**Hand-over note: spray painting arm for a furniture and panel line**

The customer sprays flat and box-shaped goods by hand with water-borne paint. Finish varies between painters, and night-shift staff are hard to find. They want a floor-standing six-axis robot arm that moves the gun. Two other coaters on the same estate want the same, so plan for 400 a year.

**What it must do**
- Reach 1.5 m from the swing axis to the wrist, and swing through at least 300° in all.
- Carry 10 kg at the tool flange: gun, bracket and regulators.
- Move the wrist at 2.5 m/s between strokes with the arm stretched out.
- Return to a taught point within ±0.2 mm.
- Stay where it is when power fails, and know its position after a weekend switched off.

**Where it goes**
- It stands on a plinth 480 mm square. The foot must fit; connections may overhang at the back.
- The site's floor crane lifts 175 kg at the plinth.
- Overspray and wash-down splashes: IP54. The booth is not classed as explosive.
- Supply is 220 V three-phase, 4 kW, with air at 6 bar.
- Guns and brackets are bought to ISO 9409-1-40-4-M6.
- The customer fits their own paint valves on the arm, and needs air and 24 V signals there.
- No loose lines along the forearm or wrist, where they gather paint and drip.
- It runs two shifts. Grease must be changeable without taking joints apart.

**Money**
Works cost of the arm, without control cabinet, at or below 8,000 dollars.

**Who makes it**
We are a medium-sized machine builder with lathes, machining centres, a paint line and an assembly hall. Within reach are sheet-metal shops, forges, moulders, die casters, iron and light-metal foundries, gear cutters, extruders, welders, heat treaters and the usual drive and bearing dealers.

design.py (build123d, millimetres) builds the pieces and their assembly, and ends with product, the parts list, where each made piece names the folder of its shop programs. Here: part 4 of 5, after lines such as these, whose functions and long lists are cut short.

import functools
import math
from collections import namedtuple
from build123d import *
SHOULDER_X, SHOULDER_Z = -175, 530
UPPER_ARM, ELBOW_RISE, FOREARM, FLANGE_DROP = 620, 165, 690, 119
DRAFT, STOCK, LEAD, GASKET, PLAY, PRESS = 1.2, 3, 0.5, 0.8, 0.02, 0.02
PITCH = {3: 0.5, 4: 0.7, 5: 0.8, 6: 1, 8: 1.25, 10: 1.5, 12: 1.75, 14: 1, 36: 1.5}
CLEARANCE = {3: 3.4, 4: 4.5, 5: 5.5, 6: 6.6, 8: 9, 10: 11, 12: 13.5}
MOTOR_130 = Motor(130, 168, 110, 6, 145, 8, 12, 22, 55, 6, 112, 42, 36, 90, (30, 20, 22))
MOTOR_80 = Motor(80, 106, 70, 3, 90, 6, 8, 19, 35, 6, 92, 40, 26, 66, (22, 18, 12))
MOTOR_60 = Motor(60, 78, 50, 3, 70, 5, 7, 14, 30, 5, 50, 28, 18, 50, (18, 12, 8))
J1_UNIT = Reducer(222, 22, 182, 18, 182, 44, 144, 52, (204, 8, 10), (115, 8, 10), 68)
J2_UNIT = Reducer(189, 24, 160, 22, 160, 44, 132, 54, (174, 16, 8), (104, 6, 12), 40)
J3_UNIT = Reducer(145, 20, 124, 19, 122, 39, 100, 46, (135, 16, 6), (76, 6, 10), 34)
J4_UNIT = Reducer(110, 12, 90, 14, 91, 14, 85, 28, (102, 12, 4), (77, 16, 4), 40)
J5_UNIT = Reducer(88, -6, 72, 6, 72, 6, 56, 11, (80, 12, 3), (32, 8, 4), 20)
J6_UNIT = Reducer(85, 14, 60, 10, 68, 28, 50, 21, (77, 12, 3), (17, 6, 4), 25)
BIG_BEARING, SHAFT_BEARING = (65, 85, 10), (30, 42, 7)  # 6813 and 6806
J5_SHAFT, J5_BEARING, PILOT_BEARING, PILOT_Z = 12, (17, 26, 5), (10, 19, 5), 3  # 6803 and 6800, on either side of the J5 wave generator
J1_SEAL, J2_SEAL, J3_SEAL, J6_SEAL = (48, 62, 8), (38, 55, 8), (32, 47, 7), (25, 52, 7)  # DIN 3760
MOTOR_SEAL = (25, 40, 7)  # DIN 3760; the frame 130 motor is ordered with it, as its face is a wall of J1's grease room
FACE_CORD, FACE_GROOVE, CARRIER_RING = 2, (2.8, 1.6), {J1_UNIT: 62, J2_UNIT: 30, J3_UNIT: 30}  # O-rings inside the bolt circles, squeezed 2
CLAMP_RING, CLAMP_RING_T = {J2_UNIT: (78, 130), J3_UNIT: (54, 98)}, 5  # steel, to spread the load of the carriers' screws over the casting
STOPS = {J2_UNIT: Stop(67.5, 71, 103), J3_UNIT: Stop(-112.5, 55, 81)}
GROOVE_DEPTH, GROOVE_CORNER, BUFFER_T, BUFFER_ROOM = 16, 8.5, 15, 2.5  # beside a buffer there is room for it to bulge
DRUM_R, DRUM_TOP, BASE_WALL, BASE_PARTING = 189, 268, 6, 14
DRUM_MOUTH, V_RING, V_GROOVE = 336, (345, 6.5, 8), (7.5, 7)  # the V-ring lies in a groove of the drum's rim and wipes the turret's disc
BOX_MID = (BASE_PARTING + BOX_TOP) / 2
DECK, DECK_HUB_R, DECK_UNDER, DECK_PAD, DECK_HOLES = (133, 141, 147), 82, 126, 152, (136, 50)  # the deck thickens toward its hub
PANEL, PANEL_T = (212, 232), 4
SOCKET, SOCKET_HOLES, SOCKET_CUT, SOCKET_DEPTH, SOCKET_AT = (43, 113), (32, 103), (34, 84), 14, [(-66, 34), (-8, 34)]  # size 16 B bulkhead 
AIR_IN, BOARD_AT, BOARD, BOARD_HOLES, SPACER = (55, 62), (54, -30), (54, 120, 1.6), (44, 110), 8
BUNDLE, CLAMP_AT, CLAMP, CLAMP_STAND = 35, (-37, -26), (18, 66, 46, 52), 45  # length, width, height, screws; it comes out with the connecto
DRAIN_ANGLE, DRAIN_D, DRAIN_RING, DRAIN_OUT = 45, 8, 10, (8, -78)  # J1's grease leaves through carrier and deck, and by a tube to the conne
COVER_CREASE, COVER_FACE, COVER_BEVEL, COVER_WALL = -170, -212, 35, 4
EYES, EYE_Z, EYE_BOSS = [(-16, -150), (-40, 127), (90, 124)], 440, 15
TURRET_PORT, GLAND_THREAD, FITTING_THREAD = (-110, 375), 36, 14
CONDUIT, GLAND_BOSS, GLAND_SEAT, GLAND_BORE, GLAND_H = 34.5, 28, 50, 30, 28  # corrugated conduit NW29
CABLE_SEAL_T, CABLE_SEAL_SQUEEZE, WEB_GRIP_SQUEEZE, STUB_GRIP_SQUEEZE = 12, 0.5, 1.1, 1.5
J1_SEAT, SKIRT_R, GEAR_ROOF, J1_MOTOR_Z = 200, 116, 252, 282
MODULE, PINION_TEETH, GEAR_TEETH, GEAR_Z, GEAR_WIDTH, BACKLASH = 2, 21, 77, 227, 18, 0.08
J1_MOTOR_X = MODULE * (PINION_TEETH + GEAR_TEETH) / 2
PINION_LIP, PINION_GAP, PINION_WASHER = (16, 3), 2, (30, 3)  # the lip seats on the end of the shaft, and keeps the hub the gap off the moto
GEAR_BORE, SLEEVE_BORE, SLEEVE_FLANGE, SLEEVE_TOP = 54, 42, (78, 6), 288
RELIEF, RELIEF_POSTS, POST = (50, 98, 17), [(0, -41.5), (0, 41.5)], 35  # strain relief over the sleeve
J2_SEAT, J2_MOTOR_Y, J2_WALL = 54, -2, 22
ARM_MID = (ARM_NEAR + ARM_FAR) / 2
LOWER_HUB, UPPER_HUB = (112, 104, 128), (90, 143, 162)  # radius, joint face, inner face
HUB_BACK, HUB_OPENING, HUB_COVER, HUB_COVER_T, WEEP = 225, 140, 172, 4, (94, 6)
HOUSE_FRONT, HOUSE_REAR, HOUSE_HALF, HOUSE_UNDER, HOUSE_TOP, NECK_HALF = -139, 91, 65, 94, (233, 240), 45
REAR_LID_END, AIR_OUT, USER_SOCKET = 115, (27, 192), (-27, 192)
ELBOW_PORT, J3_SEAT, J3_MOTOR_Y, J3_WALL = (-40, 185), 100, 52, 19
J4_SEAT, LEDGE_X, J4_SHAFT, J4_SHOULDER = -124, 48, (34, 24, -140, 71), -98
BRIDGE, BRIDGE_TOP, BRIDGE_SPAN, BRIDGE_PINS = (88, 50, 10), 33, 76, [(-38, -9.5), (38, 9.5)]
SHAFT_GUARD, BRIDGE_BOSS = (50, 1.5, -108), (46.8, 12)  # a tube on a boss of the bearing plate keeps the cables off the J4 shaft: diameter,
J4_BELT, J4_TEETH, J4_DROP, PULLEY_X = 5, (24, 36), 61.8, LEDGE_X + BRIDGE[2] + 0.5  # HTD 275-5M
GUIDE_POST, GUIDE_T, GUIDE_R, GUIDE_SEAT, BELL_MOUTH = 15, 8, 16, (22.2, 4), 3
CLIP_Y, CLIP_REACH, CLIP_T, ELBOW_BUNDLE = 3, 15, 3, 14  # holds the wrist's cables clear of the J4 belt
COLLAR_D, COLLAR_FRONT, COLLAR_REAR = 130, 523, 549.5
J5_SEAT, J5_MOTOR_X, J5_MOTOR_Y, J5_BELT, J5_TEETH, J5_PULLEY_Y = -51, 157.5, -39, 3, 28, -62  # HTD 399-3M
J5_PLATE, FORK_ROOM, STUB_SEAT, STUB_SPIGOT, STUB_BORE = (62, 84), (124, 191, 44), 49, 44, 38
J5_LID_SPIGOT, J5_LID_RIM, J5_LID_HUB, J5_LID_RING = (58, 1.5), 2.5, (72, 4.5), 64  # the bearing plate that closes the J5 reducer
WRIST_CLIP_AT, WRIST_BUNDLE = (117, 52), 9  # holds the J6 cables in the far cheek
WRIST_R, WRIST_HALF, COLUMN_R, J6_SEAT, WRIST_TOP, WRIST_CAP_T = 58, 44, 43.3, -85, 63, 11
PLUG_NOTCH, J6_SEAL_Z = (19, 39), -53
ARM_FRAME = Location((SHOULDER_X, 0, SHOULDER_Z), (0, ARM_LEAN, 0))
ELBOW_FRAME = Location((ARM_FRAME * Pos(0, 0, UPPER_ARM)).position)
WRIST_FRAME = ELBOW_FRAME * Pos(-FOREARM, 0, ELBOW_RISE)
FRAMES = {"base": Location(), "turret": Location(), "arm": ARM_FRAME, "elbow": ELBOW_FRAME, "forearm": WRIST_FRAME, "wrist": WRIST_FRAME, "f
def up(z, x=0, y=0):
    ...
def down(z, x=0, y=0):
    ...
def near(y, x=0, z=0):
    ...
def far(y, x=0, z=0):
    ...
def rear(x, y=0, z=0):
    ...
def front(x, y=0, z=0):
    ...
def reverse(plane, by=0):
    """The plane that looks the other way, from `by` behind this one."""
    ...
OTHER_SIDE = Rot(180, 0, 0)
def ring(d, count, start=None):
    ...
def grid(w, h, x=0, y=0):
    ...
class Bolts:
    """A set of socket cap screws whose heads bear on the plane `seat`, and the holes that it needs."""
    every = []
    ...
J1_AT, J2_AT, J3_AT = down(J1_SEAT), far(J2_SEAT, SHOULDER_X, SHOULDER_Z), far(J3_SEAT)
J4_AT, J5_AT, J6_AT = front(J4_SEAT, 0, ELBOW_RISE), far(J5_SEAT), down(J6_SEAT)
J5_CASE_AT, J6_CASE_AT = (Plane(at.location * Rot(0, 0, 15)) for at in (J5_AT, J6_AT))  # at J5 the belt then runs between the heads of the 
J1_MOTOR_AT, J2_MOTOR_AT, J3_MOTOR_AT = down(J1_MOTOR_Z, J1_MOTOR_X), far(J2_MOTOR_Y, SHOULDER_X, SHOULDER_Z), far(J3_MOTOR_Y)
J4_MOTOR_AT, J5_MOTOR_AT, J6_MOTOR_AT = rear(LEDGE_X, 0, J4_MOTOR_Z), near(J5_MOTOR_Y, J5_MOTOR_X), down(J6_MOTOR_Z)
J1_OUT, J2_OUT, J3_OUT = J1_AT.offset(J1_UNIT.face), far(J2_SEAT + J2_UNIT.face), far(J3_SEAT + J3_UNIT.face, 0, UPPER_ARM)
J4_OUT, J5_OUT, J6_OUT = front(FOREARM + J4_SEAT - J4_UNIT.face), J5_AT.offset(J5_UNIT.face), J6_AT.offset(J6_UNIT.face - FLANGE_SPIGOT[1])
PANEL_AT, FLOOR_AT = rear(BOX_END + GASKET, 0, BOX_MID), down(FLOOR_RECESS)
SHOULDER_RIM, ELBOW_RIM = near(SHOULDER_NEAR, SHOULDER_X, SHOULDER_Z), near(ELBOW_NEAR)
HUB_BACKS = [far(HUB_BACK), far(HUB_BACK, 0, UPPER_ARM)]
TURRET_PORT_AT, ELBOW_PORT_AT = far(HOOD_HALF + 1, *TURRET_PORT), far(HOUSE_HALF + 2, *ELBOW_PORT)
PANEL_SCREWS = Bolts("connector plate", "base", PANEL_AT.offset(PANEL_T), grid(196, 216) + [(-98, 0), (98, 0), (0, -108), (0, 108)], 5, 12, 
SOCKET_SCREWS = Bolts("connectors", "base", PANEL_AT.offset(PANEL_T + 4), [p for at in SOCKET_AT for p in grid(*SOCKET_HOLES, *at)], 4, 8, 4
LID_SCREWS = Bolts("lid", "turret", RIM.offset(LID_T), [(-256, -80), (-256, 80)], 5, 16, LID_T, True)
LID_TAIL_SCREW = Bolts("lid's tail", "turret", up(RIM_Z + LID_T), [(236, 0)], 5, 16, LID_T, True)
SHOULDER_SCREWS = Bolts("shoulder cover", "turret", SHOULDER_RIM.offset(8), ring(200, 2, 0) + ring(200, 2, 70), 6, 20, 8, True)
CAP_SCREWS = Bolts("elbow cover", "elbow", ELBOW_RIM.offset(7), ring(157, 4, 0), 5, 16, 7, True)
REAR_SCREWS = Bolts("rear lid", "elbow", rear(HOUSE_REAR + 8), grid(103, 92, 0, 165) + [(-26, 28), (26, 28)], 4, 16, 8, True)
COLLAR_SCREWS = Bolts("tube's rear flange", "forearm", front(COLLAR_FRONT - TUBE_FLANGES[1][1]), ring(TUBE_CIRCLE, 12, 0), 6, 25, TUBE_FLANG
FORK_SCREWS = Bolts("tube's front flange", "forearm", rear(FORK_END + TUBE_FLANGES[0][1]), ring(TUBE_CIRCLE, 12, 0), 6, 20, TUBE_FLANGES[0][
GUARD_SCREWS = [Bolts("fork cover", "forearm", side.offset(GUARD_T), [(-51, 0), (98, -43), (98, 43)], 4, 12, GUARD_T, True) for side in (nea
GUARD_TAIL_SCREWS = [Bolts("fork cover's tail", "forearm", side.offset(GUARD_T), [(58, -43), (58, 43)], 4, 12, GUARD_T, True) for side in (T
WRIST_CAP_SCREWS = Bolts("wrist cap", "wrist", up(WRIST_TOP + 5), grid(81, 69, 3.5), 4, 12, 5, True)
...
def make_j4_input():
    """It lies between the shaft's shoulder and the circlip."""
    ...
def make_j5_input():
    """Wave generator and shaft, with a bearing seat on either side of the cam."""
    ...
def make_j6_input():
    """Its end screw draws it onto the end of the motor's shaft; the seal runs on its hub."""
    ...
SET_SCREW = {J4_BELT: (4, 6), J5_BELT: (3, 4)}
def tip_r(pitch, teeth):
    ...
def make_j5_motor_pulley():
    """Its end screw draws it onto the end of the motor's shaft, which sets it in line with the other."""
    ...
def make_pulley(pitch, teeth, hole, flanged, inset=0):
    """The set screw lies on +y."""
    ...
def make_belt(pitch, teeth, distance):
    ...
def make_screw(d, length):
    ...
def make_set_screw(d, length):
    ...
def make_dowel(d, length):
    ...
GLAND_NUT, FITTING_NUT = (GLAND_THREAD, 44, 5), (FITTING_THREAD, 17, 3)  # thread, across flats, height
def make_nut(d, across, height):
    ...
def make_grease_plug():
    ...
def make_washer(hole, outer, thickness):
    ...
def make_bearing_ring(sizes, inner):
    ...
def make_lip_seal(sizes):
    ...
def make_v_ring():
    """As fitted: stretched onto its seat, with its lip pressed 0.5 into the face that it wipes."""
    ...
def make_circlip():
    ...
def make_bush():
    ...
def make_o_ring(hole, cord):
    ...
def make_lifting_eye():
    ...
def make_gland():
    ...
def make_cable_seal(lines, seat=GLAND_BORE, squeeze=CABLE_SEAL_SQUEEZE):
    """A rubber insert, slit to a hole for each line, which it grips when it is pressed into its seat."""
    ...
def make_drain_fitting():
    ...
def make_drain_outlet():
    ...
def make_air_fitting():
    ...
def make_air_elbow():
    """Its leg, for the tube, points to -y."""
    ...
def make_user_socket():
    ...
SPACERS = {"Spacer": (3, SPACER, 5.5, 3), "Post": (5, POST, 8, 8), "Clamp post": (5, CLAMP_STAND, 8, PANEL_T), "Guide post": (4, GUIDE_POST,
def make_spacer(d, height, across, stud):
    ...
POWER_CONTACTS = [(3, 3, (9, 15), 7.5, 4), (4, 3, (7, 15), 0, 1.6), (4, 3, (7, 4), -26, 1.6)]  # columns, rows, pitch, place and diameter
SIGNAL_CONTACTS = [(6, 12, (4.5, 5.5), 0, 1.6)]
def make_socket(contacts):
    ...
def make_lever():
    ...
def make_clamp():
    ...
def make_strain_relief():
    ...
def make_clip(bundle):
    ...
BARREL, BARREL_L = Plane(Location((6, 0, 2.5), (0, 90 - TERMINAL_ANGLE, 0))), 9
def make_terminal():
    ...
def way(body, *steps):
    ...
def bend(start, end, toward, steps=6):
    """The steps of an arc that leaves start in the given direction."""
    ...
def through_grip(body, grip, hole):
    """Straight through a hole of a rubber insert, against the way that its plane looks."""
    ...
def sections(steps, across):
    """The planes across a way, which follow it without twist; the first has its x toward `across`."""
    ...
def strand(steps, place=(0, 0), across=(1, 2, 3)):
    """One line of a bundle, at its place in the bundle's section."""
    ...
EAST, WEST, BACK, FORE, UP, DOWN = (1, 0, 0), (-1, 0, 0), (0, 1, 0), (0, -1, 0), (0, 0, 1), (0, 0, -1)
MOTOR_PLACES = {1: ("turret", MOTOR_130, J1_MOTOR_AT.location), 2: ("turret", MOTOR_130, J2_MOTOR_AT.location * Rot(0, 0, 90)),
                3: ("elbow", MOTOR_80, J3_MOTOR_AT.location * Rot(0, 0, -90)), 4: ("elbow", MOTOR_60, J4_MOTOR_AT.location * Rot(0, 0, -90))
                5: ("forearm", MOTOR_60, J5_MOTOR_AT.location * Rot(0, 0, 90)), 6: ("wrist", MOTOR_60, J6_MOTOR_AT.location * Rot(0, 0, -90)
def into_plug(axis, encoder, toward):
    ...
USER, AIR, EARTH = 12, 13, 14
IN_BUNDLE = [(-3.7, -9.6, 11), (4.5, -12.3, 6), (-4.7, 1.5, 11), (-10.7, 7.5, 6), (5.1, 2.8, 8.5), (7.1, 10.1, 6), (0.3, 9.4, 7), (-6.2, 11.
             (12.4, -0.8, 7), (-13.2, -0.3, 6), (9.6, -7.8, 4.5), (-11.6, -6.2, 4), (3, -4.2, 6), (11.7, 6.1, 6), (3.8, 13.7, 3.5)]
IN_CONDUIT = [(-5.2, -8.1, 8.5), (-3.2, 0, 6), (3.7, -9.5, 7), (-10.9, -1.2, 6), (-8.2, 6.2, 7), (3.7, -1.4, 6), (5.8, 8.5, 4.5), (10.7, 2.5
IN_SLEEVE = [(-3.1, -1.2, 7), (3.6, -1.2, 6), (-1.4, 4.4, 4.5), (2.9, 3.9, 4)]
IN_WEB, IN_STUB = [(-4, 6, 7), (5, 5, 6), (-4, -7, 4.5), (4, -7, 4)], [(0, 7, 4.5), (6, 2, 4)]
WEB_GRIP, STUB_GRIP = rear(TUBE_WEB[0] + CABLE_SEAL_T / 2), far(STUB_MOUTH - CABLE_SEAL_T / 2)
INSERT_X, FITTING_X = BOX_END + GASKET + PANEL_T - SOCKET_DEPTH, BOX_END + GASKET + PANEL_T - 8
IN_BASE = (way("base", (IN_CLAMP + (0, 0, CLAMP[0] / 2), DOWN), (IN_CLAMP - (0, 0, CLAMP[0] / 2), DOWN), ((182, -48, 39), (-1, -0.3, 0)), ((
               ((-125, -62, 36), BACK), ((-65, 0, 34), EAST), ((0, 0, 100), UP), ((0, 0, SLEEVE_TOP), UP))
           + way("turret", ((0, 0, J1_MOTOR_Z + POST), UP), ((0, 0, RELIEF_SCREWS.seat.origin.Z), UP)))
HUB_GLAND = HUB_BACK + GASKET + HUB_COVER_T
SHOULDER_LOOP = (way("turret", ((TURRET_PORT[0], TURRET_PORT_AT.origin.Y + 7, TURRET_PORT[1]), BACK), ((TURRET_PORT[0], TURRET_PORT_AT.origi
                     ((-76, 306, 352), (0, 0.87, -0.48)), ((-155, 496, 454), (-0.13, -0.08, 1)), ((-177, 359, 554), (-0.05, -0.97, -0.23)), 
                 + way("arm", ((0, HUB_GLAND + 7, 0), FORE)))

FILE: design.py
IN_ARM = way("arm", ((12, ARM_MID - 6, 70), (0.2, 0, 1)), ((33, ARM_MID, 200), (0.08, 0, 1)), ((36, ARM_MID, 410), (-0.06, 0, 1)), ((12, ARM_MID + 1, 545), (-0.2, 0, 1)))
ELBOW_LOOP = (way("arm", ((0, HUB_GLAND + 7, UPPER_ARM), BACK))
              + way("elbow", ((0, HUB_GLAND + GLAND_H, 0), BACK), ((62, 360, 28), (0.81, 0.4, 0.43)), ((135, 341, 164), (-0.17, -0.5, 0.85)), ((18, 227, 214), (-0.66, -0.62, -0.43)),
                    ((ELBOW_PORT[0], ELBOW_PORT_AT.origin.Y + GLAND_H, ELBOW_PORT[1]), FORE), ((ELBOW_PORT[0], ELBOW_PORT_AT.origin.Y + 7, ELBOW_PORT[1]), FORE)))
SEALS = (way("turret", ((TURRET_PORT[0], TURRET_PORT_AT.origin.Y - 3, TURRET_PORT[1]), BACK)) + way("arm", ((0, HUB_GLAND - 3, 0), FORE), ((0, HUB_GLAND - 3, UPPER_ARM), BACK))
         + way("elbow", ((ELBOW_PORT[0], ELBOW_PORT_AT.origin.Y - 3, ELBOW_PORT[1]), FORE)))
IN_TURRET = way("turret", ((-45, -5, 392), (-1, 0.1, 0.1)), ((-103, 42, 380), (-0.35, 0.9, -0.15)))
TO_ARM = IN_TURRET + SEALS[:1] + SHOULDER_LOOP + SEALS[1:2]
TRUNK = TO_ARM + IN_ARM + SEALS[2:3] + ELBOW_LOOP + SEALS[3:]
IN_CLIP = (CLIP_Y + CLIP_REACH, CLIP_SCREW.seat.origin.Z + ELBOW_BUNDLE / 2)
GUIDE_MOUTH = GUIDE_SCREWS.seat.origin.X - BELL_MOUTH
TO_WRIST = (way("elbow", ((15, 18, 204), (1, -0.1, 0.2)), ((LEDGE_X, *IN_CLIP), EAST), *bend((GUIDE_MOUTH, *IN_CLIP), (GUIDE_MOUTH, 0, ELBOW_RISE), EAST))
            + way("forearm", ((COLLAR_FRONT, 0, 0), WEST)))
BRANCHES = [
    way("turret", ((20, -33, 401), (0.1, -0.95, 0.35)), ((77, -84, 411), (1, -0.1, 0.1)), ((143, -81, 414), (0.95, 0.3, 0))) + into_plug(1, False, BACK),
    way("turret", ((16, 39, 402), (0.25, 0.65, 0.75)), ((74, 81, 446), (0.95, 0.15, 0.2)), ((127, 78, 454), (0.95, -0.3, 0.05))) + into_plug(1, True, FORE),
    way("turret", ((-32, -28, 405), (-0.45, -0.25, 0.85)), ((-112, -91, 434), (-0.2, -0.9, 0.35))) + into_plug(2, False, WEST),
    way("turret", ((-34, -36, 389), (-0.65, -0.45, 0.6)), ((-86, -96, 422), (-0.4, -0.85, 0.3)), ((-107, -140, 439), (-0.45, -0.8, 0.35))) + into_plug(2, True, WEST),
    way("elbow", ((-49, 31, 156), (-0.2, -0.45, -0.9)), ((-68, 16, 107), (-0.1, -0.45, -0.9)), ((-61, -22, 61), (0.45, -0.85, -0.55))) + into_plug(3, False, EAST),
    way("elbow", ((-58, 31, 162), (-0.45, -0.2, -0.85)), ((-77, 15, 100), (0, -0.45, -0.95)), ((-52, -60, 40), (0.45, -0.9, 0.05))) + into_plug(3, True, EAST),
    way("elbow", ((-40, 33, 152), (-0.3, -0.25, -0.95)), ((-64, 31, 105), (0.05, 0.1, -0.9)), ((-33, 24, 69), (0.8, -0.6, -0.2))) + into_plug(4, False, (0.4, -0.9, 0)),
    way("elbow", ((-72, 33, 166), (-0.75, -0.3, -0.65)), ((-100, 25, 124), (0, -0.15, -1)), ((-47, 26, 69), (0.75, -0.65, 0))) + into_plug(4, True, FORE),
    through_grip("forearm", WEB_GRIP, IN_WEB[0]) + way("forearm", ((225, 4, 15), (-0.8, 0.35, 0.35)), ((188, 20, 32), (-0.95, 0.3, 0.35))) + into_plug(5, False, WEST),
    through_grip("forearm", WEB_GRIP, IN_WEB[1]) + way("forearm", ((229, 9, 9), (-1, 0.25, 0.25)), ((187, 27, 29), (-0.6, 0.5, 0.5))) + into_plug(5, True, (-0.8, 0.6, 0))]

# The J6 cables pass under the J5 motor to a clip, and lie in a long oval turn under the far cover, which ends in the stub's grip: as J5 winds them in, the oval shortens.
IN_WRIST_CLIP = Vector(WRIST_CLIP_AT[0], WRIST_CLIP_SCREW.seat.origin.Y + WRIST_BUNDLE / 2, -CLIP_REACH)
OVAL_END, DIVE_R = 84, 22.5


def through_clip(drop):
    return way("forearm", *((IN_WRIST_CLIP + (side * BRIDGE[2] / 2, 0, -drop), WEST) for side in (1, -1)))


def oval_turn(x, y, r, toward):
    return way("forearm", *bend((x, y, toward[0] * r), (x, y, -toward[0] * r), toward))


def dive(hole):
    """From the oval into the stub, and through its grip."""
    mouth, end = through_grip("wrist", STUB_GRIP, hole)
    return way("wrist", *bend(mouth[1] + (DIVE_R, DIVE_R, 0), mouth[1], WEST, 3)) + [end]


BRANCHES += [
    through_grip("forearm", WEB_GRIP, IN_WEB[2]) + way("forearm", ((212, 5, -23), (-0.8, 0.35, -0.4)), ((163, 37, -37), (-0.7, 0.65, 0.25))) + through_clip(2.2)
    + way("forearm", ((46, 67, -22), (-1, 0.05, -0.15))) + oval_turn(0, 68, 35, WEST) + way("forearm", ((42, 67, 23), (1, 0, -0.15))) + oval_turn(OVAL_END, 69, 24, EAST)
    + way("forearm", ((51, 76, -14), (-0.9, 0.35, 0.4))) + dive(IN_STUB[0]) + way("wrist", *bend((0, 50, -7), (0, 34, 9), FORE, 3)[1:]) + into_plug(6, False, UP),
    through_grip("forearm", WEB_GRIP, IN_WEB[3]) + way("forearm", ((203, 13, -24), (-0.8, 0.4, -0.35)), ((168, 48, -37), (-0.6, 0.8, 0.25))) + through_clip(-2.3)
    + way("forearm", ((44, 68, -17), (-1, 0.15, -0.25))) + oval_turn(0, 70, 30, WEST) + way("forearm", ((45, 73, 23), EAST)) + oval_turn(OVAL_END, 74, 23, EAST)
    + way("forearm", ((53, 79, -9), (-0.9, 0.3, 0.5))) + dive(IN_STUB[1]) + way("wrist", ((9, 37, 3), (0.35, -0.65, 0.65)), ((12, 33, 18), (-0.1, 0, 1))) + into_plug(6, True, (-0.5, 0, 0.85))]
SERVICES = {USER: way("elbow", ((-28, 23, 204), (0.65, -0.8, 0.1)), ((24, -14, 207), (0.95, -0.35, -0.05)), ((58, -23, 204), (1, -0.15, -0.25)), ((REAR_LID_END - 8.5, *USER_SOCKET), EAST)),
            AIR: way("elbow", ((-10, 34, 187), (0.95, -0.4, 0.25)), ((50, 33, 204), (1, 0, 0)), ((REAR_LID_END - 8.5, *AIR_OUT), EAST))}
FROM_AIR_IN = way("base", ((FITTING_X, AIR_IN[0], BOX_MID + AIR_IN[1]), WEST), ((245, 10, 185), (-0.3, -0.9, -0.3)))
TO_ARM_EARTH = way("arm", ((16, 188, 0), (0.7, -0.7, 0)), ((46, 155, 0), FORE))
TO_BASE_EARTH = way("base", ((INSERT_X, SOCKET_AT[0][0] - 10, BOX_MID), WEST), ((270, -88, 85), (-0.3, 0, -1)), ((215, -60, 85), (-0.3, 1, 0.2)), ((160, 45, 80), WEST), ((125, -30, 85), (-0.6, -0.8, 0.1)))
DRAIN_TUBE = way("base", ((DRAIN_AT[0], -DRAIN_AT[1], DECK_UNDER - 16), DOWN), ((15, 70, 55), (-0.5, 0.6, -0.6)), ((40, 130, 30), EAST), ((170, 60, 40), (0.8, -0.6, 0.1)), ((FITTING_X, DRAIN_OUT[0], BOX_MID + DRAIN_OUT[1]), EAST))


def terminal_place(earth):
    return earth.joint.location * Pos(*earth.spots[0])


def into_terminal(earth):
    mouth = Plane(terminal_place(earth) * BARREL.offset(BARREL_L).location)
    return way(earth.body, (mouth.origin, -mouth.z_dir))


def line(k):
    """One line of the harness, from the connector plate to its end."""
    signal = k % 2 or k == USER
    start = way("base", ((INSERT_X, SOCKET_AT[signal][0], BOX_MID + SOCKET_AT[signal][1] + 5), WEST))
    points = strand(FROM_AIR_IN) + strand(IN_BASE, IN_BUNDLE[k], FORE) if k == AIR else strand(start + IN_BASE, IN_BUNDLE[k], FORE)
    if k >= 4:
        points += strand(TO_ARM if k == EARTH else TRUNK, IN_CONDUIT[k - 4], UP)
    if 8 <= k < USER:
        points += strand(TO_WRIST, IN_SLEEVE[k - 8], (0, IN_CLIP[1] - ELBOW_RISE, -IN_CLIP[0]))
    points += strand(BRANCHES[k] if k < USER else TO_ARM_EARTH + into_terminal(ARM_EARTH) if k == EARTH else SERVICES[k])
    finish = {USER: "grey rubber", AIR: "blue plastic", EARTH: "yellow plastic"}.get(k, "green rubber" if signal else "orange rubber")
    return {"d": IN_BUNDLE[k][2], "finish": finish, "through": points}


BOARD_PLACE = reverse(PANEL_AT, SPACER).location * Pos(BOARD_AT[0], -BOARD_AT[1])
BATTERY_PLUGS = [(x, y) for y in (-42, -30) for x in (-12, 0, 12)]


def battery_lead(k):
    start = (BOARD_PLACE * Pos(*BATTERY_PLUGS[k], BOARD[2])).position
    end = Vector(INSERT_X, SOCKET_AT[1][0] + 13, BOX_MID + SOCKET_AT[1][1] + 22 + 3 * k)
    steps = way("base", (start, WEST), ((start + end) / 2 - Vector(24, 0, 0), end - start), (end, EAST))
    return {"d": 2, "finish": "red plastic", "through": strand(steps)}


def screws(kind):
    return [FRAMES[b.body] * b.seat.location * Pos(*spot) * make_screw(b.d, b.length) for b in Bolts.every if b.kind == kind for spot in b.spots]


def motors(make, *axes):
    """Copies of one part of a motor; a rotor stands with its key where its gear or pulley has the keyway."""
    places = {k: FRAMES[body] * place for k, (body, _, place) in MOTOR_PLACES.items()}
    if make is make_rotor:
        places = {k: FRAMES[MOTOR_PLACES[k][0]] * at.location for k, at in enumerate((J1_MOTOR_AT, J2_MOTOR_AT, J3_MOTOR_AT, J4_MOTOR_AT, J5_MOTOR_AT, J6_MOTOR_AT), 1)}
    return [places[k] * make(MOTOR_PLACES[k][1]) for k in axes]


if __name__ == "__main__":
    unit_at = {1: J1_AT.location, 2: J2_AT.location, 3: ELBOW_FRAME * J3_AT.location, 4: ELBOW_FRAME * J4_AT.location, 5: WRIST_FRAME * J5_AT.location, 6: WRIST_FRAME * J6_AT.location}
    j2_carrier, j3_carrier = ARM_FRAME * far(J2_SEAT).location, ARM_FRAME * far(J3_SEAT, 0, UPPER_ARM).location
    bearings = [Pos(0, 0, GEAR_ROOF + 1), WRIST_FRAME * far(STUB_SEAT).location]
    on_j4, j4_motor, j5_motor = ELBOW_FRAME * rear(0, 0, ELBOW_RISE).location, ELBOW_FRAME * J4_MOTOR_AT.location, WRIST_FRAME * J5_MOTOR_AT.location
    j4_pulleys = [j4_motor * Pos(0, 0, PULLEY_X - LEDGE_X), on_j4 * Pos(0, 0, PULLEY_X) * Rot(0, 0, -90)]
    j5_pulleys = [WRIST_FRAME * near(J5_PULLEY_Y, x).location for x in (J5_MOTOR_X, 0)]
    hubs, squeeze = [ARM_FRAME * back.location for back in HUB_BACKS], Pos(0, 0, (GASKET - GASKET_SHEET) / 2)
    sockets = [PANEL_AT.location * Pos(*at, PANEL_T) for at in SOCKET_AT]
    fittings = [*(PANEL_AT.location * Pos(*at) for at in (AIR_IN, DRAIN_OUT)), *(ELBOW_FRAME * rear(REAR_LID_END - COVER_WALL, *at).location for at in (AIR_OUT, USER_SOCKET))]
    in_groove = Pos(0, 0, -FACE_GROOVE[1] / 2)
    glands = [TURRET_PORT_AT.location, *(hub * Pos(0, 0, GASKET + HUB_COVER_T) for hub in hubs), ELBOW_FRAME * ELBOW_PORT_AT.location]
    cable_seals = [plane.location for step, (_, plane) in zip(TRUNK, sections(TRUNK, UP)) if any(step is seal for seal in SEALS)]
    small_bearings = {J5_BEARING: WRIST_FRAME * J5_LID_AT.offset(-J5_LID_SPIGOT[1]).location, PILOT_BEARING: unit_at[5] * Pos(0, 0, PILOT_Z)}
    grooves = {J2_UNIT: ARM_FRAME * near(LOWER_HUB[1] + GROOVE_DEPTH).location, J3_UNIT: ARM_FRAME * near(UPPER_HUB[1] + GROOVE_DEPTH, 0, UPPER_ARM).location}
    grease_plug, lever, terminal, gland, eye, bush = (make() for make in (make_grease_plug, make_lever, make_terminal, make_gland, make_lifting_eye, make_bush))
    shoulder_seal, elbow_seal = make_cable_seal(IN_CONDUIT), make_cable_seal(IN_CONDUIT[:-1])
    assembly = Compound(children=[
        Location() * make_base(),  # Base-1
        FLOOR_AT.location * make_floor_plate(),  # Floor plate-1
        Pos(0, 0, DRUM_TOP - V_GROOVE[1]) * make_v_ring(),  # J1 V-ring-1
        PANEL_AT.location * make_connector_plate(),  # Connector plate-1
        PANEL_AT.offset(-GASKET).location * squeeze * make_panel_gasket(),  # Panel gasket-1
        sockets[0] * make_socket(POWER_CONTACTS),  # Connector-1
        sockets[1] * make_socket(SIGNAL_CONTACTS),  # Signal connector-1
        *[sockets[0] * Rot(0, 0, angle) * lever for angle in (0, 180)],  # Connector lever
        *[sockets[1] * Rot(0, 0, angle) * lever for angle in (0, 180)],  # Signal connector lever
        *[reverse(PANEL_AT).location * Pos(*at) * make_spacer(*SPACERS["Clamp post"]) for at in CLAMP_SCREWS.spots],  # Clamp post
        reverse(PANEL_AT, CLAMP_STAND).location * Pos(CLAMP_AT[0], -CLAMP_AT[1]) * make_clamp(),  # Cable clamp-1
        PANEL_AT.location * Pos(*DRAIN_OUT, PANEL_T) * make_drain_outlet(),  # Drain outlet-1
        down(DECK_UNDER).location * Pos(*DRAIN_AT) * make_drain_fitting(),  # Drain fitting-1
        *[BOARD_PLACE * Pos(*at, -SPACER) * make_spacer(*SPACERS["Spacer"]) for at in grid(*BOARD_HOLES)],  # Spacer
        BOARD_PLACE * make_battery_board(),  # Battery board-1
        PANEL_AT.location * Pos(*AIR_IN, PANEL_T) * make_air_fitting(),  # Air fitting-1
        *[place * Pos(0, 0, -FITTING_NUT[2]) * make_nut(*FITTING_NUT) for place in fittings],  # Fitting nut
        *[FRAMES[earth.body] * terminal_place(earth) * terminal for earth in (BASE_EARTH, ARM_EARTH)],  # Earth terminal
        Pos(0, 0, DECK_UNDER) * make_j1_sleeve(),  # J1 sleeve-1
        *[mouth.location * bush for mouth in (down(DECK_UNDER - SLEEVE_FLANGE[1]), up(SLEEVE_TOP))],  # Sleeve bush
        unit_at[1] * make_output(J1_UNIT),  # J1 reducer carrier-1
        unit_at[1] * make_case(J1_UNIT),  # J1 reducer case-1
        unit_at[1] * make_j1_input(),  # J1 reducer input-1
        unit_at[1] * Pos(0, 0, groove_at(J1_UNIT)) * make_o_ring(*case_ring(J1_UNIT)),  # J1 case O-ring-1
        J1_OUT.location * in_groove * make_o_ring(CARRIER_RING[J1_UNIT], FACE_CORD),  # J1 carrier O-ring-1
        J1_OUT.location * Pos(*DRAIN_AT) * in_groove * make_o_ring(DRAIN_RING, FACE_CORD),  # Drain O-ring-1
        down(DECK_UNDER).location * in_groove * make_o_ring(J1_SEAL[0], FACE_CORD),  # J1 sleeve O-ring-1
        reverse(J1_MOTOR_AT).location * in_groove * make_o_ring(MOTOR_130.pilot, FACE_CORD),  # J1 motor O-ring-1
        *[Pos(*at, J1_MOTOR_Z) * make_spacer(*SPACERS["Post"]) for at in RELIEF_POSTS],  # Post
        Pos(0, 0, J1_MOTOR_Z + POST) * make_strain_relief(),  # Strain relief-1
        Pos(0, 0, GEAR_Z) * make_centre_gear(),  # Centre gear-1
        Pos(J1_MOTOR_X, 0, PINION_Z) * make_pinion(),  # Pinion-1
        reverse(PINION_SCREW.seat).location * make_washer(CLEARANCE[PINION_SCREW.d], *PINION_WASHER),  # Pinion washer-1
        *[place * make_bearing_ring(BIG_BEARING, True) for place in bearings],  # 6813 inner ring
        *[place * make_bearing_ring(BIG_BEARING, False) for place in bearings],  # 6813 outer ring
        down(J1_MOTOR_Z).location * make_lip_seal(J1_SEAL),  # J1 lip seal-1
        Location() * make_turret(),  # Turret-1
        Location() * make_turret_lid(),  # Turret lid-1
        *[Pos(*at, EYE_Z) * eye for at in EYES],  # Lifting eye
        Pos(SHOULDER_X, 0, SHOULDER_Z) * make_shoulder_cover(),  # Shoulder cover-1
        SHOULDER_RIM.location * squeeze * make_shoulder_gasket(),  # Shoulder gasket-1
        *motors(make_stator, 1, 2),  # Stator 130
        *motors(make_rotor, 1, 2),  # Rotor 130
        *motors(make_brake, 1, 2),  # Brake 130
        *motors(make_encoder, 1, 2),  # Encoder 130
        *[at.offset(MOTOR_130.pilot_h - MOTOR_SEAL[2]).location * make_lip_seal(MOTOR_SEAL) for at in (J1_MOTOR_AT, J2_MOTOR_AT)],  # Shaft seal 130
        J2_MOTOR_AT.offset(MOTOR_130.pilot_h + 1).location * make_lip_seal(J2_SEAL),  # J2 lip seal-1
        unit_at[2] * make_case(J2_UNIT),  # J2 reducer case-1
        j2_carrier * make_output(J2_UNIT),  # J2 reducer carrier-1
        unit_at[2] * make_input_gear(J2_UNIT, MOTOR_130, J2_SEAL, J2_SEAT - J2_MOTOR_Y),  # J2 reducer input-1
        unit_at[2] * Pos(0, 0, groove_at(J2_UNIT)) * make_o_ring(*case_ring(J2_UNIT)),  # J2 case O-ring-1
        *[ARM_FRAME * face.location * in_groove * make_o_ring(CARRIER_RING[J2_UNIT], FACE_CORD) for face in (J2_OUT, J3_OUT)],  # Carrier O-ring
        unit_at[2] * Pos(0, 0, J2_UNIT.flange) * Rot(0, 0, STOPS[J2_UNIT].angle + 90) * make_j2_stop(),  # J2 stop-1
        unit_at[3] * Pos(0, 0, J3_UNIT.flange) * Rot(0, 0, STOPS[J3_UNIT].angle + 90) * make_j3_stop(),  # J3 stop-1
        ARM_FRAME * make_upper_arm(),  # Upper arm-1
        *[grooves[J2_UNIT] * Rot(0, 0, angle) * make_j2_buffer() for angle in buffer_angles(J2_UNIT)],  # J2 buffer
        *[grooves[J3_UNIT] * Rot(0, 0, angle) * make_j3_buffer() for angle in buffer_angles(J3_UNIT)],  # J3 buffer
        ARM_FRAME * J2_OUTPUT.seat.offset(-CLAMP_RING_T).location * make_j2_clamp_ring(),  # J2 clamp ring-1
        ARM_FRAME * J3_OUTPUT.seat.offset(-CLAMP_RING_T).location * make_j3_clamp_ring(),  # J3 clamp ring-1
        *[hub * Pos(0, 0, GASKET) * make_hub_cover() for hub in hubs],  # Hub cover
        *[hub * squeeze * make_hub_gasket() for hub in hubs],  # Hub gasket
        *[place * gland for place in glands],  # Conduit gland
        *[hub * Pos(0, 0, GASKET - GLAND_NUT[2]) * make_nut(*GLAND_NUT) for hub in hubs],  # Gland nut
        *[place * shoulder_seal for place in cable_seals[:2]],  # Shoulder cable seal
        *[place * elbow_seal for place in cable_seals[2:]],  # Elbow cable seal
        ELBOW_FRAME * make_elbow_housing(),  # Elbow housing-1
        ELBOW_FRAME * make_elbow_cover(),  # Elbow cover-1
        ELBOW_FRAME * ELBOW_RIM.location * squeeze * make_elbow_gasket(),  # Elbow gasket-1
        ELBOW_FRAME * make_elbow_lid(),  # Elbow lid-1

        ELBOW_FRAME * rear(HOUSE_REAR).location * squeeze * make_lid_gasket(),  # Lid gasket-1
        ELBOW_FRAME * rear(REAR_LID_END - 0.5, *AIR_OUT).location * make_air_elbow(),  # Air elbow-1
        ELBOW_FRAME * rear(REAR_LID_END - 0.5, *USER_SOCKET).location * make_user_socket(),  # User socket-1
        *motors(make_stator, 3),  # Stator 80
        *motors(make_rotor, 3),  # Rotor 80
        *motors(make_brake, 3),  # Brake 80
        *motors(make_encoder, 3),  # Encoder 80
        ELBOW_FRAME * J3_MOTOR_AT.offset(MOTOR_80.pilot_h + 1).location * make_lip_seal(J3_SEAL),  # J3 lip seal-1
        unit_at[3] * make_case(J3_UNIT),  # J3 reducer case-1
        j3_carrier * make_output(J3_UNIT),  # J3 reducer carrier-1
        unit_at[3] * make_input_gear(J3_UNIT, MOTOR_80, J3_SEAL, J3_SEAT - J3_MOTOR_Y),  # J3 reducer input-1
        unit_at[3] * Pos(0, 0, groove_at(J3_UNIT)) * make_o_ring(*case_ring(J3_UNIT)),  # J3 case O-ring-1
        *motors(make_stator, 4, 5, 6),  # Stator 60
        *motors(make_rotor, 4, 5, 6),  # Rotor 60
        *motors(make_brake, 4, 5, 6),  # Brake 60
        *motors(make_encoder, 4, 5, 6),  # Encoder 60
        j4_motor * make_j4_motor_plate(),  # J4 motor plate-1
        ELBOW_FRAME * reverse(BRIDGE_SCREWS.seat).location * make_bearing_plate(),  # Bearing plate-1
        on_j4 * Pos(0, 0, SHAFT_GUARD[2]) * make_shaft_guard(),  # Shaft guard-1
        ELBOW_FRAME * CLIP_SCREW.joint.location * make_clip(ELBOW_BUNDLE),  # Cable clip-1
        *[ELBOW_FRAME * BRIDGE_SCREWS.seat.location * Pos(*at) * make_spacer(*SPACERS["Guide post"]) for at in GUIDE_SCREWS.spots],  # Guide post
        ELBOW_FRAME * reverse(GUIDE_SCREWS.seat).location * make_cable_guide(),  # Cable guide-1
        on_j4 * Pos(0, 0, LEDGE_X) * make_bearing_ring(SHAFT_BEARING, True),  # 6806 inner ring-1
        on_j4 * Pos(0, 0, LEDGE_X) * make_bearing_ring(SHAFT_BEARING, False),  # 6806 outer ring-1
        on_j4 * make_j4_shaft(),  # J4 shaft-1
        ELBOW_FRAME * front(CIRCLIP_X, 0, ELBOW_RISE).location * make_circlip(),  # Circlip-1
        j4_pulleys[0] * make_pulley(J4_BELT, J4_TEETH[0], MOTOR_60.shaft, True),  # J4 motor pulley-1
        j4_pulleys[1] * make_pulley(J4_BELT, J4_TEETH[1], SHAFT_BEARING[0], False),  # J4 shaft pulley-1
        *[place * far(r + SET_SCREW[J4_BELT][1], 0, PULLEY_WIDTH / 2).location * make_set_screw(*SET_SCREW[J4_BELT]) for place, r in zip(j4_pulleys, (MOTOR_60.shaft / 2, (SHAFT_BEARING[0] - PLAY) / 2 - SHAFT_FLAT))],  # Set screw M4
        j4_pulleys[0] * Pos(0, 0, 1.5) * Rot(0, 0, 90) * make_belt(J4_BELT, J4_TEETH, J4_DROP),  # J4 belt-1
        unit_at[4] * make_case(J4_UNIT),  # J4 reducer case-1
        unit_at[4] * make_output(J4_UNIT),  # J4 reducer output-1
        unit_at[4] * make_j4_input(),  # J4 reducer input-1
        WRIST_FRAME * rear(COLLAR_FRONT).location * make_collar(),  # Collar-1
        WRIST_FRAME * rear(J4_SLEEVE_START).location * make_j4_sleeve(),  # J4 sleeve-1
        WRIST_FRAME * make_forearm_tube(),  # Forearm tube-1
        WRIST_FRAME * WEB_GRIP.location * make_cable_seal(IN_WEB, GLAND_BORE, WEB_GRIP_SQUEEZE),  # Forearm cable grip-1
        WRIST_FRAME * make_fork(),  # Fork-1
        *[WRIST_FRAME * side * make_fork_cover() for side in (Location(), OTHER_SIDE)],  # Fork cover
        WRIST_FRAME * WRIST_CLIP_SCREW.joint.location * make_clip(WRIST_BUNDLE),  # Wrist clip-1
        j5_motor * make_j5_motor_plate(),  # J5 motor plate-1
        j5_pulleys[0] * make_j5_motor_pulley(),  # J5 motor pulley-1
        j5_pulleys[1] * make_pulley(J5_BELT, J5_TEETH, J5_SHAFT, False, 1),  # J5 shaft pulley-1
        j5_pulleys[1] * far(J5_SHAFT / 2 + SET_SCREW[J5_BELT][1], 0, PULLEY_WIDTH / 2).location * make_set_screw(*SET_SCREW[J5_BELT]),  # Set screw M3-1
        j5_pulleys[1] * Pos(0, 0, 1.5) * make_belt(J5_BELT, (J5_TEETH, J5_TEETH), J5_MOTOR_X),  # J5 belt-1
        WRIST_FRAME * J5_CASE_AT.location * make_case(J5_UNIT),  # J5 reducer case-1
        unit_at[5] * make_output(J5_UNIT),  # J5 reducer output-1
        unit_at[5] * make_j5_input(),  # J5 reducer input-1
        WRIST_FRAME * J5_LID_AT.location * make_j5_bearing_plate(),  # J5 bearing plate-1
        WRIST_FRAME * J5_LID_AT.location * in_groove * make_o_ring(J5_LID_RING, FACE_CORD),  # J5 case O-ring-1
        small_bearings[J5_BEARING] * make_bearing_ring(J5_BEARING, True),  # 6803 inner ring-1
        small_bearings[J5_BEARING] * make_bearing_ring(J5_BEARING, False),  # 6803 outer ring-1
        small_bearings[PILOT_BEARING] * make_bearing_ring(PILOT_BEARING, True),  # 6800 inner ring-1
        small_bearings[PILOT_BEARING] * make_bearing_ring(PILOT_BEARING, False),  # 6800 outer ring-1
        WRIST_FRAME * make_wrist_body(),  # Wrist body-1
        WRIST_FRAME * far(WRIST_HALF).location * make_stub(),  # Stub-1
        WRIST_FRAME * STUB_GRIP.location * make_cable_seal(IN_STUB, STUB_BORE, STUB_GRIP_SQUEEZE),  # Wrist cable grip-1
        WRIST_FRAME * make_wrist_cap(),  # Wrist cap-1
        WRIST_FRAME * Pos(0, 0, WRIST_TOP) * squeeze * make_wrist_gasket(),  # Wrist gasket-1
        WRIST_FRAME * J6_CASE_AT.location * make_case(J6_UNIT),  # J6 reducer case-1
        unit_at[6] * make_output(J6_UNIT),  # J6 reducer output-1
        unit_at[6] * make_j6_input(),  # J6 reducer input-1
        unit_at[6] * Pos(0, 0, groove_at(J6_UNIT)) * make_o_ring(*case_ring(J6_UNIT)),  # J6 case O-ring-1
        WRIST_FRAME * down(J6_SEAL_Z).location * make_lip_seal(J6_SEAL),  # J6 lip seal-1
        WRIST_FRAME * J6_OUT.location * make_tool_flange(),  # Tool flange-1
        *[FRAMES[body] * plane.location * Pos(*spots[0], -DOWEL_L / 2) * make_dowel(DOWEL_D, DOWEL_L) for body, plane, spots in DOWELS.values()],  # Dowel
        *[FRAMES[body] * plane.location * Pos(*spot, -PIN_L / 2) * make_dowel(PIN_D, PIN_L) for body, plane, spots in PINS.values() for spot in spots],  # Pin
        *[FRAMES[body] * plane.location * grease_plug for body, plane in PLUGS.values()],  # Grease plug
        *screws("Screw M3x6"),  # Screw M3x6
        *screws("Screw M3x14"),  # Screw M3x14
        *screws("Screw M4x8"),  # Screw M4x8
        *screws("Screw M4x10"),  # Screw M4x10
        *screws("Screw M4x14"),  # Screw M4x14
        *screws("Screw M4x16"),  # Screw M4x16
        *screws("Screw M4x20"),  # Screw M4x20
        *screws("Screw M5x10"),  # Screw M5x10
        *screws("Screw M5x12"),  # Screw M5x12
        *screws("Screw M5x16"),  # Screw M5x16
        *screws("Screw M5x20"),  # Screw M5x20
        *screws("Screw M5x25"),  # Screw M5x25
        *screws("Screw M5x55"),  # Screw M5x55
        *screws("Screw M6x20"),  # Screw M6x20
        *screws("Screw M6x30"),  # Screw M6x30
        *screws("Screw M6x45"),  # Screw M6x45
        *screws("Screw M6x50"),  # Screw M6x50
        *screws("Screw M8x25"),  # Screw M8x25
        *screws("Screw M8x40"),  # Screw M8x40
        *screws("Screw M8x55"),  # Screw M8x55
        *screws("Screw M10x35"),  # Screw M10x35
        *screws("Screw M10x40"),  # Screw M10x40
        *screws("Screw M12x40"),  # Screw M12x40
        *screws("Painted screw M3x20"),  # Painted screw M3x20
        *screws("Painted screw M4x12"),  # Painted screw M4x12
        *screws("Painted screw M4x16"),  # Painted screw M4x16
        *screws("Painted screw M5x12"),  # Painted screw M5x12
        *screws("Painted screw M5x16"),  # Painted screw M5x16
        *screws("Painted screw M6x20"),  # Painted screw M6x20
        *screws("Painted screw M6x25"),  # Painted screw M6x25
    ])

    def named(*names):
        """Copies by name; a piece without a number means its first copy, and a set of screws all of its own."""
        return [copy for n in names for copy in (n.copies if isinstance(n, Bolts) else [n if n[-1].isdigit() and "-" in n[-3:] else f"{n}-1"])]

    def put(toward, travel, *names):
        return {"put": [c for n in names for c in ([n] if str(n).startswith("@") else named(n))], "from": list(toward), "travel": travel}

    def first(*names):
        return {"put": [c for n in names for c in ([n] if str(n).startswith("@") else named(n))]}

    def drive_in(*sets):
        return [put([round(v, 4) for v in b.seat.z_dir], b.length + 2, b) for b in sets]

    def swing_in(bolts):
        """Screws between the tube's flanges come in from the side, and are then driven home."""
        axial = bolts.seat.z_dir * (bolts.length + 1)
        radial = [(bolts.seat.from_local_coords(spot) - bolts.seat.origin).normalized() * 30 for spot in bolts.spots]
        return [{"put": [copy], "path": [[round(v, 2) for v in move] for move in (axial, out)]} for copy, out in zip(bolts.copies, radial)]

    def copies(name, count):
        return [f"{name}-{k + 1}" for k in range(count)]

    def group(name, *steps):
        return {"group": name, "steps": [s for step in steps for s in (step if isinstance(step, list) else [step])]}

    def motor_parts(axis, rotor=True):
        size, k = MOTOR_PLACES[axis][1].frame, (1, 2, 1, 1, 2, 3)[axis - 1]
        return [f"{part} {size}-{k}" for part in ("Stator", "Brake", "Encoder", "Rotor")[:3 + rotor] + ("Shaft seal",) * (size == MOTOR_130.frame)]

    def reducer_parts(axis):
        return [f"J{axis} reducer {part}-1" for part in ("case", "carrier" if axis < 4 else "output", "input")]

    def thread(d, start, end, male=False):
        return {"male": male, "d": d, "pitch": PITCH[d], "from": list(start), "to": list(end)}

    def made(name, material, finish):
        return {name: {"folder": name.lower().replace(" ", "_"), "material": material, "finish": finish}}

    def bought(name, what, finish, material=None, grams=None, threads=None):
        return {name: {k: v for k, v in dict(bought=what, finish=finish, material=material, grams=grams, threads=threads).items() if v}}

    GREEN, CASTING = "#55c032 paint", "aluminium A356"
    pieces = made("Base", "cast iron", GREEN) | made("Battery board", "FR4", "green plastic") | made("J4 sleeve", "stainless steel 304", "stainless steel") | made("Cable guide", "acetal (POM)", "white plastic")
    for name in ("Turret", "Turret lid", "Shoulder cover", "Upper arm", "Elbow housing", "Elbow cover", "Elbow lid", "Forearm tube", "Fork", "Fork cover", "Wrist body"):
        pieces |= made(name, CASTING, GREEN)
    for names, material, finish in ((("Collar", "Wrist cap", "Hub cover"), "aluminium 6061-T6", GREEN), (("J4 motor plate", "J5 motor plate", "Bearing plate", "J5 bearing plate"), "aluminium 6061-T6", "aluminium"),
                                    (("Connector plate",), "mild steel S235", "black paint"), (("Floor plate",), "aluminium 5052-H32", "aluminium"),
                                    (("J1 sleeve", "J4 shaft", "Stub", "Tool flange"), "steel C45", "blackened steel"), (("J2 clamp ring", "J3 clamp ring"), "structural steel S355", "zinc steel"),
                                    (("J2 stop", "J3 stop"), "alloy steel 42CrMo4", "blackened steel"), (("J2 buffer", "J3 buffer"), "rubber", "red rubber"), (("Shaft guard",), "aluminium 6063-T6", "aluminium"),
                                    (("Centre gear", "Pinion"), "case-hardening steel 16MnCr5", "steel"),
                                    (("Panel gasket", "Shoulder gasket", "Hub gasket", "Elbow gasket", "Lid gasket", "Wrist gasket"), "rubber NBR", "black rubber")):
        for name in names:
            pieces |= made(name, material, finish)
    pieces["Connector plate"]["threads"] = [thread(FITTING_THREAD, (*at, PANEL_T), (*at, 0)) for at in (AIR_IN, DRAIN_OUT)]
    pieces["Elbow lid"]["threads"] = [thread(FITTING_THREAD, (REAR_LID_END - 0.5, *at), (REAR_LID_END - COVER_WALL, *at)) for at in (AIR_OUT, USER_SOCKET)]
    for motor, rating, grams in ((MOTOR_130, "1.5 kW 4.8 N m 3000 to 5000 rpm", (4600, 1500, 1200, 300)), (MOTOR_80, "750 W 2.4 N m 3000 to 6000 rpm", (1700, 600, 550, 150)), (MOTOR_60, "200 W 0.64 N m 3000 to 6000 rpm", (600, 220, 280, 80))):
        what = f"AC servo motor 220 V {rating}, frame {motor.frame}, with thermal protector, 24 V brake and absolute encoder"
        if motor is MOTOR_130:
            what += ", and FKM shaft seal {} x {} x {}".format(*MOTOR_SEAL)
            pieces |= bought("Shaft seal 130", what, "brown rubber", "rubber FKM", 10)
        end = [thread(motor.end_screw, (0, 0, motor.shaft_l), (0, 0, motor.shaft_l - 16))]
        for part, finish, g in zip(("Stator", "Rotor", "Brake", "Encoder"), ("black paint", "steel", "dark grey paint", "black plastic"), grams):
            pieces |= bought(f"{part} {motor.frame}", what, finish, "steel", g, end if part == "Rotor" else None)
    for axis, unit, what, grams in ((1, J1_UNIT, "hollow cycloidal reducer 50C, 32.54:1, 490 N m", (5200, 8500, 900)), (2, J2_UNIT, "cycloidal reducer 80N, 141:1, 784 N m", (3400, 5500, 400)),
                                    (3, J3_UNIT, "cycloidal reducer 20E, 121:1, 167 N m", (1800, 2650, 250)), (4, J4_UNIT, "sealed hollow strain wave reducer size 25, 50:1, 39 N m", (450, 900, 400)),
                                    (5, J5_UNIT, "flat strain wave reducer size 20, 80:1, 24 N m", (300, 220, 110)), (6, J6_UNIT, "strain wave reducer size 17, 50:1, 16 N m", (400, 200, 80))):
        (circle, count, d), face = unit.output_bolts, output_face(unit)
        threads = [None, [thread(d, (*at, face), (*at, face - OUTPUT_THREAD[unit])) for at in ring(circle, count)],
                   [thread(GEAR_SCREWS.d, (*at, J1_SEAT - GEAR_Z), (*at, J1_SEAT - GEAR_Z + 8.9)) for at in GEAR_SCREWS.spots] if axis == 1 else None]
        for k, copy in enumerate(reducer_parts(axis)):
            pieces |= bought(copy[:-2], what, GREEN if (axis, k) == (6, 0) else "steel", "steel", grams[k], threads[k])
    for name, (hole, outer, width), grams in (("6813", BIG_BEARING, 130), ("6806", SHAFT_BEARING, 26), ("6803", J5_BEARING, 8), ("6800", PILOT_BEARING, 5)):
        for part, share in (("inner", 0.4), ("outer", 0.6)):
            pieces |= bought(f"{name} {part} ring", f"ball bearing {name}-2RS {hole} x {outer} x {width}", "steel", "bearing steel 100Cr6", grams * share)
    for name, sizes in (("J1", J1_SEAL), ("J2", J2_SEAL), ("J3", J3_SEAL), ("J6", J6_SEAL)):
        pieces |= bought(f"{name} lip seal", "shaft seal DIN 3760 {} x {} x {}".format(*sizes), "brown rubber", "rubber FKM", 15)
    for name, hole, cord in (("J1 case", *case_ring(J1_UNIT)), ("J2 case", *case_ring(J2_UNIT)), ("J3 case", *case_ring(J3_UNIT)), ("J5 case", J5_LID_RING, FACE_CORD), ("J6 case", *case_ring(J6_UNIT)),
                             ("J1 carrier", CARRIER_RING[J1_UNIT], FACE_CORD), ("Carrier", CARRIER_RING[J2_UNIT], FACE_CORD), ("J1 sleeve", J1_SEAL[0], FACE_CORD), ("J1 motor", MOTOR_130.pilot, FACE_CORD), ("Drain", DRAIN_RING, FACE_CORD)):
        pieces |= bought(f"{name} O-ring", f"ORING {hole:g}x{cord}", "black rubber")
    for name, pitch, teeth, hole in (("J4 motor pulley", J4_BELT, J4_TEETH[0], MOTOR_60.shaft), ("J4 shaft pulley", J4_BELT, J4_TEETH[1], SHAFT_BEARING[0]),
                                     ("J5 shaft pulley", J5_BELT, J5_TEETH, J5_SHAFT)):
        screw = thread(SET_SCREW[pitch][0], (0, hole / 2, PULLEY_WIDTH / 2), (0, round(tip_r(pitch, teeth) - 1), PULLEY_WIDTH / 2))
        pieces |= bought(name, f"timing pulley HTD {pitch}M, {teeth} teeth, bore {hole}, {'flanged' if 'motor' in name else 'plain'}", "aluminium", "aluminium 6061-T6", None, [screw])
    pieces |= bought("J5 motor pulley", f"timing pulley HTD {J5_BELT}M, {J5_TEETH} teeth, flanged, with hub and stepped bore {MOTOR_60.shaft}", "aluminium", "aluminium 6061-T6")
    for bolts in Bolts.every:
        pieces |= bought(bolts.kind, f"ISO4762 M{bolts.d}x{bolts.length}", GREEN if bolts.kind.startswith("Painted") else "blackened steel")
    male = lambda d, length: [thread(d, (0, 0, 0), (0, 0, -length), True)]
    female = lambda d, top, length: [thread(d, (0, 0, top), (0, 0, top - length))]
    for name, insert in (("Connector", "modular crimp insert of 9 pins 500 V 40 A, 24 pins 250 V 10 A and earth"), ("Signal connector", "crimp insert of 72 pins 250 V 10 A")):
        what = f"heavy-duty connector, size 16 B bulkhead housing with two levers, gasket and coded {insert}"
        pieces |= bought(name, what, "dark grey paint", "aluminium A380", 260) | bought(f"{name} lever", what, "stainless steel", "stainless steel 304", 20)
    for name, (d, height, _, stud) in SPACERS.items():
        finish, material = ("brass", "brass C360") if name == "Spacer" else ("zinc steel", "steel")
        pieces |= bought(name, f"hexagon spacer M{d} x {height}, male and female", finish, material, None, male(d, stud) + female(d, height, 2 * d))

    for row in (("J4 belt", "timing belt HTD 275-5M-9", "black rubber", "rubber CR", 10), ("J5 belt", "timing belt HTD 399-3M-9", "black rubber", "rubber CR", 9),
                ("Set screw M4", "ISO4026 M4x6", "blackened steel"), ("Set screw M3", "ISO4026 M3x4", "blackened steel"),
                ("Dowel", f"ISO2338 {DOWEL_D}x{DOWEL_L}", "steel"), ("Pin", f"ISO2338 {PIN_D}x{PIN_L}", "steel"), ("Circlip", "circlip DIN 471 30 x 1.5", "blackened steel", "spring steel", 3),
                ("J1 V-ring", "V-ring seal VL-350, for a seat of 335 to 365", "black rubber", "rubber NBR", 35),
                ("Pinion washer", "shaft end washer 6.6 x 30 x 3", "blackened steel", "steel", 16), ("Grease plug", "screw plug M8 with sealing collar", "zinc steel", "steel", 5, male(PLUG_D, PLUG_L)),
                ("Drain fitting", "push-in fitting M8 with sealing collar, for 8 mm tube", "brass", "brass C360", 12, male(DRAIN_D, 7)),
                ("Drain outlet", "bulkhead push-in fitting M14 x 1 for 8 mm tube, with sealing cap", "brass", "brass C360", 20, male(FITTING_THREAD, 8)),
                ("Lifting eye", "eye bolt DIN 580 M8", GREEN, "steel", 55, male(8, 13)), ("Conduit gland", "sealed swivel gland M36 x 1.5 for 34.5 mm conduit", "black plastic", "PA6", 35, male(GLAND_THREAD, 9)),
                ("Shoulder cable seal", "slit sealing insert 30 x 12 for 11 cables", "black rubber", "rubber NBR", 5), ("Elbow cable seal", "slit sealing insert 30 x 12 for 10 cables", "black rubber", "rubber NBR", 5),
                ("Forearm cable grip", "slit sealing insert 32 x 12 for 4 cables", "black rubber", "rubber NBR", 10), ("Wrist cable grip", "slit sealing insert 41 x 12 for 2 cables", "black rubber", "rubber NBR", 18),
                ("Air fitting", "bulkhead push-in fitting M14 x 1 for 6 mm air tube", "brass", "brass C360", 20, male(FITTING_THREAD, 8)), ("User socket", "panel socket M14 x 1, 8 poles, 24 V 2 A", "black plastic", "brass C360", 18, male(FITTING_THREAD, 8)),
                ("Air elbow", "bulkhead push-in elbow M14 x 1 for 6 mm air tube", "light grey plastic", "brass C360", 22, male(FITTING_THREAD, 8)),
                ("Gland nut", "lock nut M36 x 1.5", "black plastic", "PA6", 4, female(GLAND_THREAD, GLAND_NUT[2], GLAND_NUT[2])),
                ("Fitting nut", "lock nut M14 x 1", "brass", "brass C360", 3, female(FITTING_THREAD, FITTING_NUT[2], FITTING_NUT[2])),
                ("Sleeve bush", "flanged plain bush 38 x 42 x 22", "white plastic", "acetal (POM)", 10), ("Strain relief", "split cable entry frame 98 x 50 with rubber insert", "black plastic", "PA6", 55),
                ("Cable clip", "lined P-clip for a 14 mm bundle", "black plastic", "PA6", 3), ("Wrist clip", "lined P-clip for a 9 mm bundle", "black plastic", "PA6", 2),
                ("Earth terminal", "tinned crimp ring terminal M5 for 2.5 mm2", "steel", "copper", 1),
                ("Cable clamp", "block clamp with rubber insert for a bundle of 32 to 35 mm", "black plastic", "PP", 35)):
        pieces |= bought(*row)

    def on(body, *names):
        loose = [f"Dowel-{k}" for k, (b, _, _) in enumerate(DOWELS.values(), 1) if b == body] + [f"Grease plug-{k}" for k, (b, _) in enumerate(PLUGS.values(), 1) if b == body]
        turning = (GEAR_SCREWS, PINION_SCREW, J2_GEAR_SCREW, J3_GEAR_SCREW, J5_PULLEY_SCREW, J6_HUB_SCREW)
        return named(*names, *(b for b in Bolts.every if b.body == body and b not in turning)) + loose

    def hinge(name, parent, child, at, axis, limits=None):
        return {"name": name, "type": "hinge", "on": parent, "moves": child, "at": [round(v, 3) for v in at.position], "axis": list(axis)} | ({"range": limits} if limits else {})

    buffers = copies("J2 buffer", 2) + copies("J3 buffer", 2)
    product = {
        "name": "Six-axis spray painting arm, 1.5 m reach",
        "yearly": 400,
        "pieces": pieces,
        "bodies": {
            "base": on("base", "Base", "J1 reducer carrier"),
            "turret": on("turret", "Turret", "Turret lid", *copies("Lifting eye", len(EYES)), "Shoulder cover", "Shoulder gasket", "J1 reducer case", "J1 case O-ring", "6813 outer ring-1", "J1 lip seal", "J1 motor O-ring",
                         "Post-1", "Post-2", "Strain relief", "J2 reducer case", "J2 case O-ring", "J2 lip seal", "J2 stop", "Conduit gland-1", "Shoulder cable seal-1", *motor_parts(1, False), *motor_parts(2, False)),
            "arm": on("arm", "Upper arm", "J2 reducer carrier", "J3 reducer carrier", *(f"{n}-{k}" for n in ("Carrier O-ring", "Hub cover", "Hub gasket", "Gland nut") for k in (1, 2)), "Conduit gland-2", "Conduit gland-3", "Earth terminal-2",
                      "J2 clamp ring", "J3 clamp ring", *buffers, "Shoulder cable seal-2", "Elbow cable seal-1"),
            "elbow": on("elbow", "Elbow housing", "Elbow cover", "Elbow gasket", "Elbow lid", "Lid gasket", "Air elbow", "User socket", "Conduit gland-4", "J3 reducer case", "J3 case O-ring", "J3 lip seal",
                        "J3 stop", "Elbow cable seal-2", "Cable guide", *copies("Guide post", 2), "Pin-1", "Pin-2",
                        "Fitting nut-3", "Fitting nut-4", "Cable clip", "J4 reducer case", "J4 motor plate", "Bearing plate", "Shaft guard", "6806 outer ring", "J4 belt", *motor_parts(3, False), *motor_parts(4, False)),
            "forearm": on("forearm", "Collar", "J4 reducer output", "J4 sleeve", "Forearm tube", "Fork", "Fork cover-1", "Fork cover-2", "J5 motor plate", "J5 belt", "J5 reducer case", "6813 outer ring-2",
                          "J5 bearing plate", "J5 case O-ring", "6803 outer ring", "Forearm cable grip", "Wrist clip", *motor_parts(5, False)),
            "wrist": on("wrist", "Wrist body", "J5 reducer output", "Stub", "Wrist cable grip", "6813 inner ring-2", "Wrist cap", "Wrist gasket", "J6 reducer case", "J6 case O-ring", "J6 lip seal", "6800 outer ring", *motor_parts(6, False)),
            "flange": on("flange", "Tool flange", "J6 reducer output", "Pin-3", "Pin-4"),
            "J1 gear": named("Centre gear", "J1 reducer input", "6813 inner ring-1", GEAR_SCREWS),
            "J1 rotor": named("Rotor 130-1", "Pinion", "Pinion washer", PINION_SCREW),
            "J2 rotor": named("Rotor 130-2", "J2 reducer input", J2_GEAR_SCREW),
            "J3 rotor": named("Rotor 80-1", "J3 reducer input", J3_GEAR_SCREW),
            "J4 shaft": named("J4 shaft", "J4 reducer input", "Circlip", "6806 inner ring", "J4 shaft pulley", "Set screw M4-2"),
            "J4 rotor": named("Rotor 60-1", "J4 motor pulley", "Set screw M4-1"),
            "J5 shaft": named("J5 reducer input", "6803 inner ring", "6800 inner ring", "J5 shaft pulley", "Set screw M3-1"),
            "J5 rotor": named("Rotor 60-2", "J5 motor pulley", J5_PULLEY_SCREW),
            "J6 rotor": named("Rotor 60-3", "J6 reducer input", J6_HUB_SCREW)},
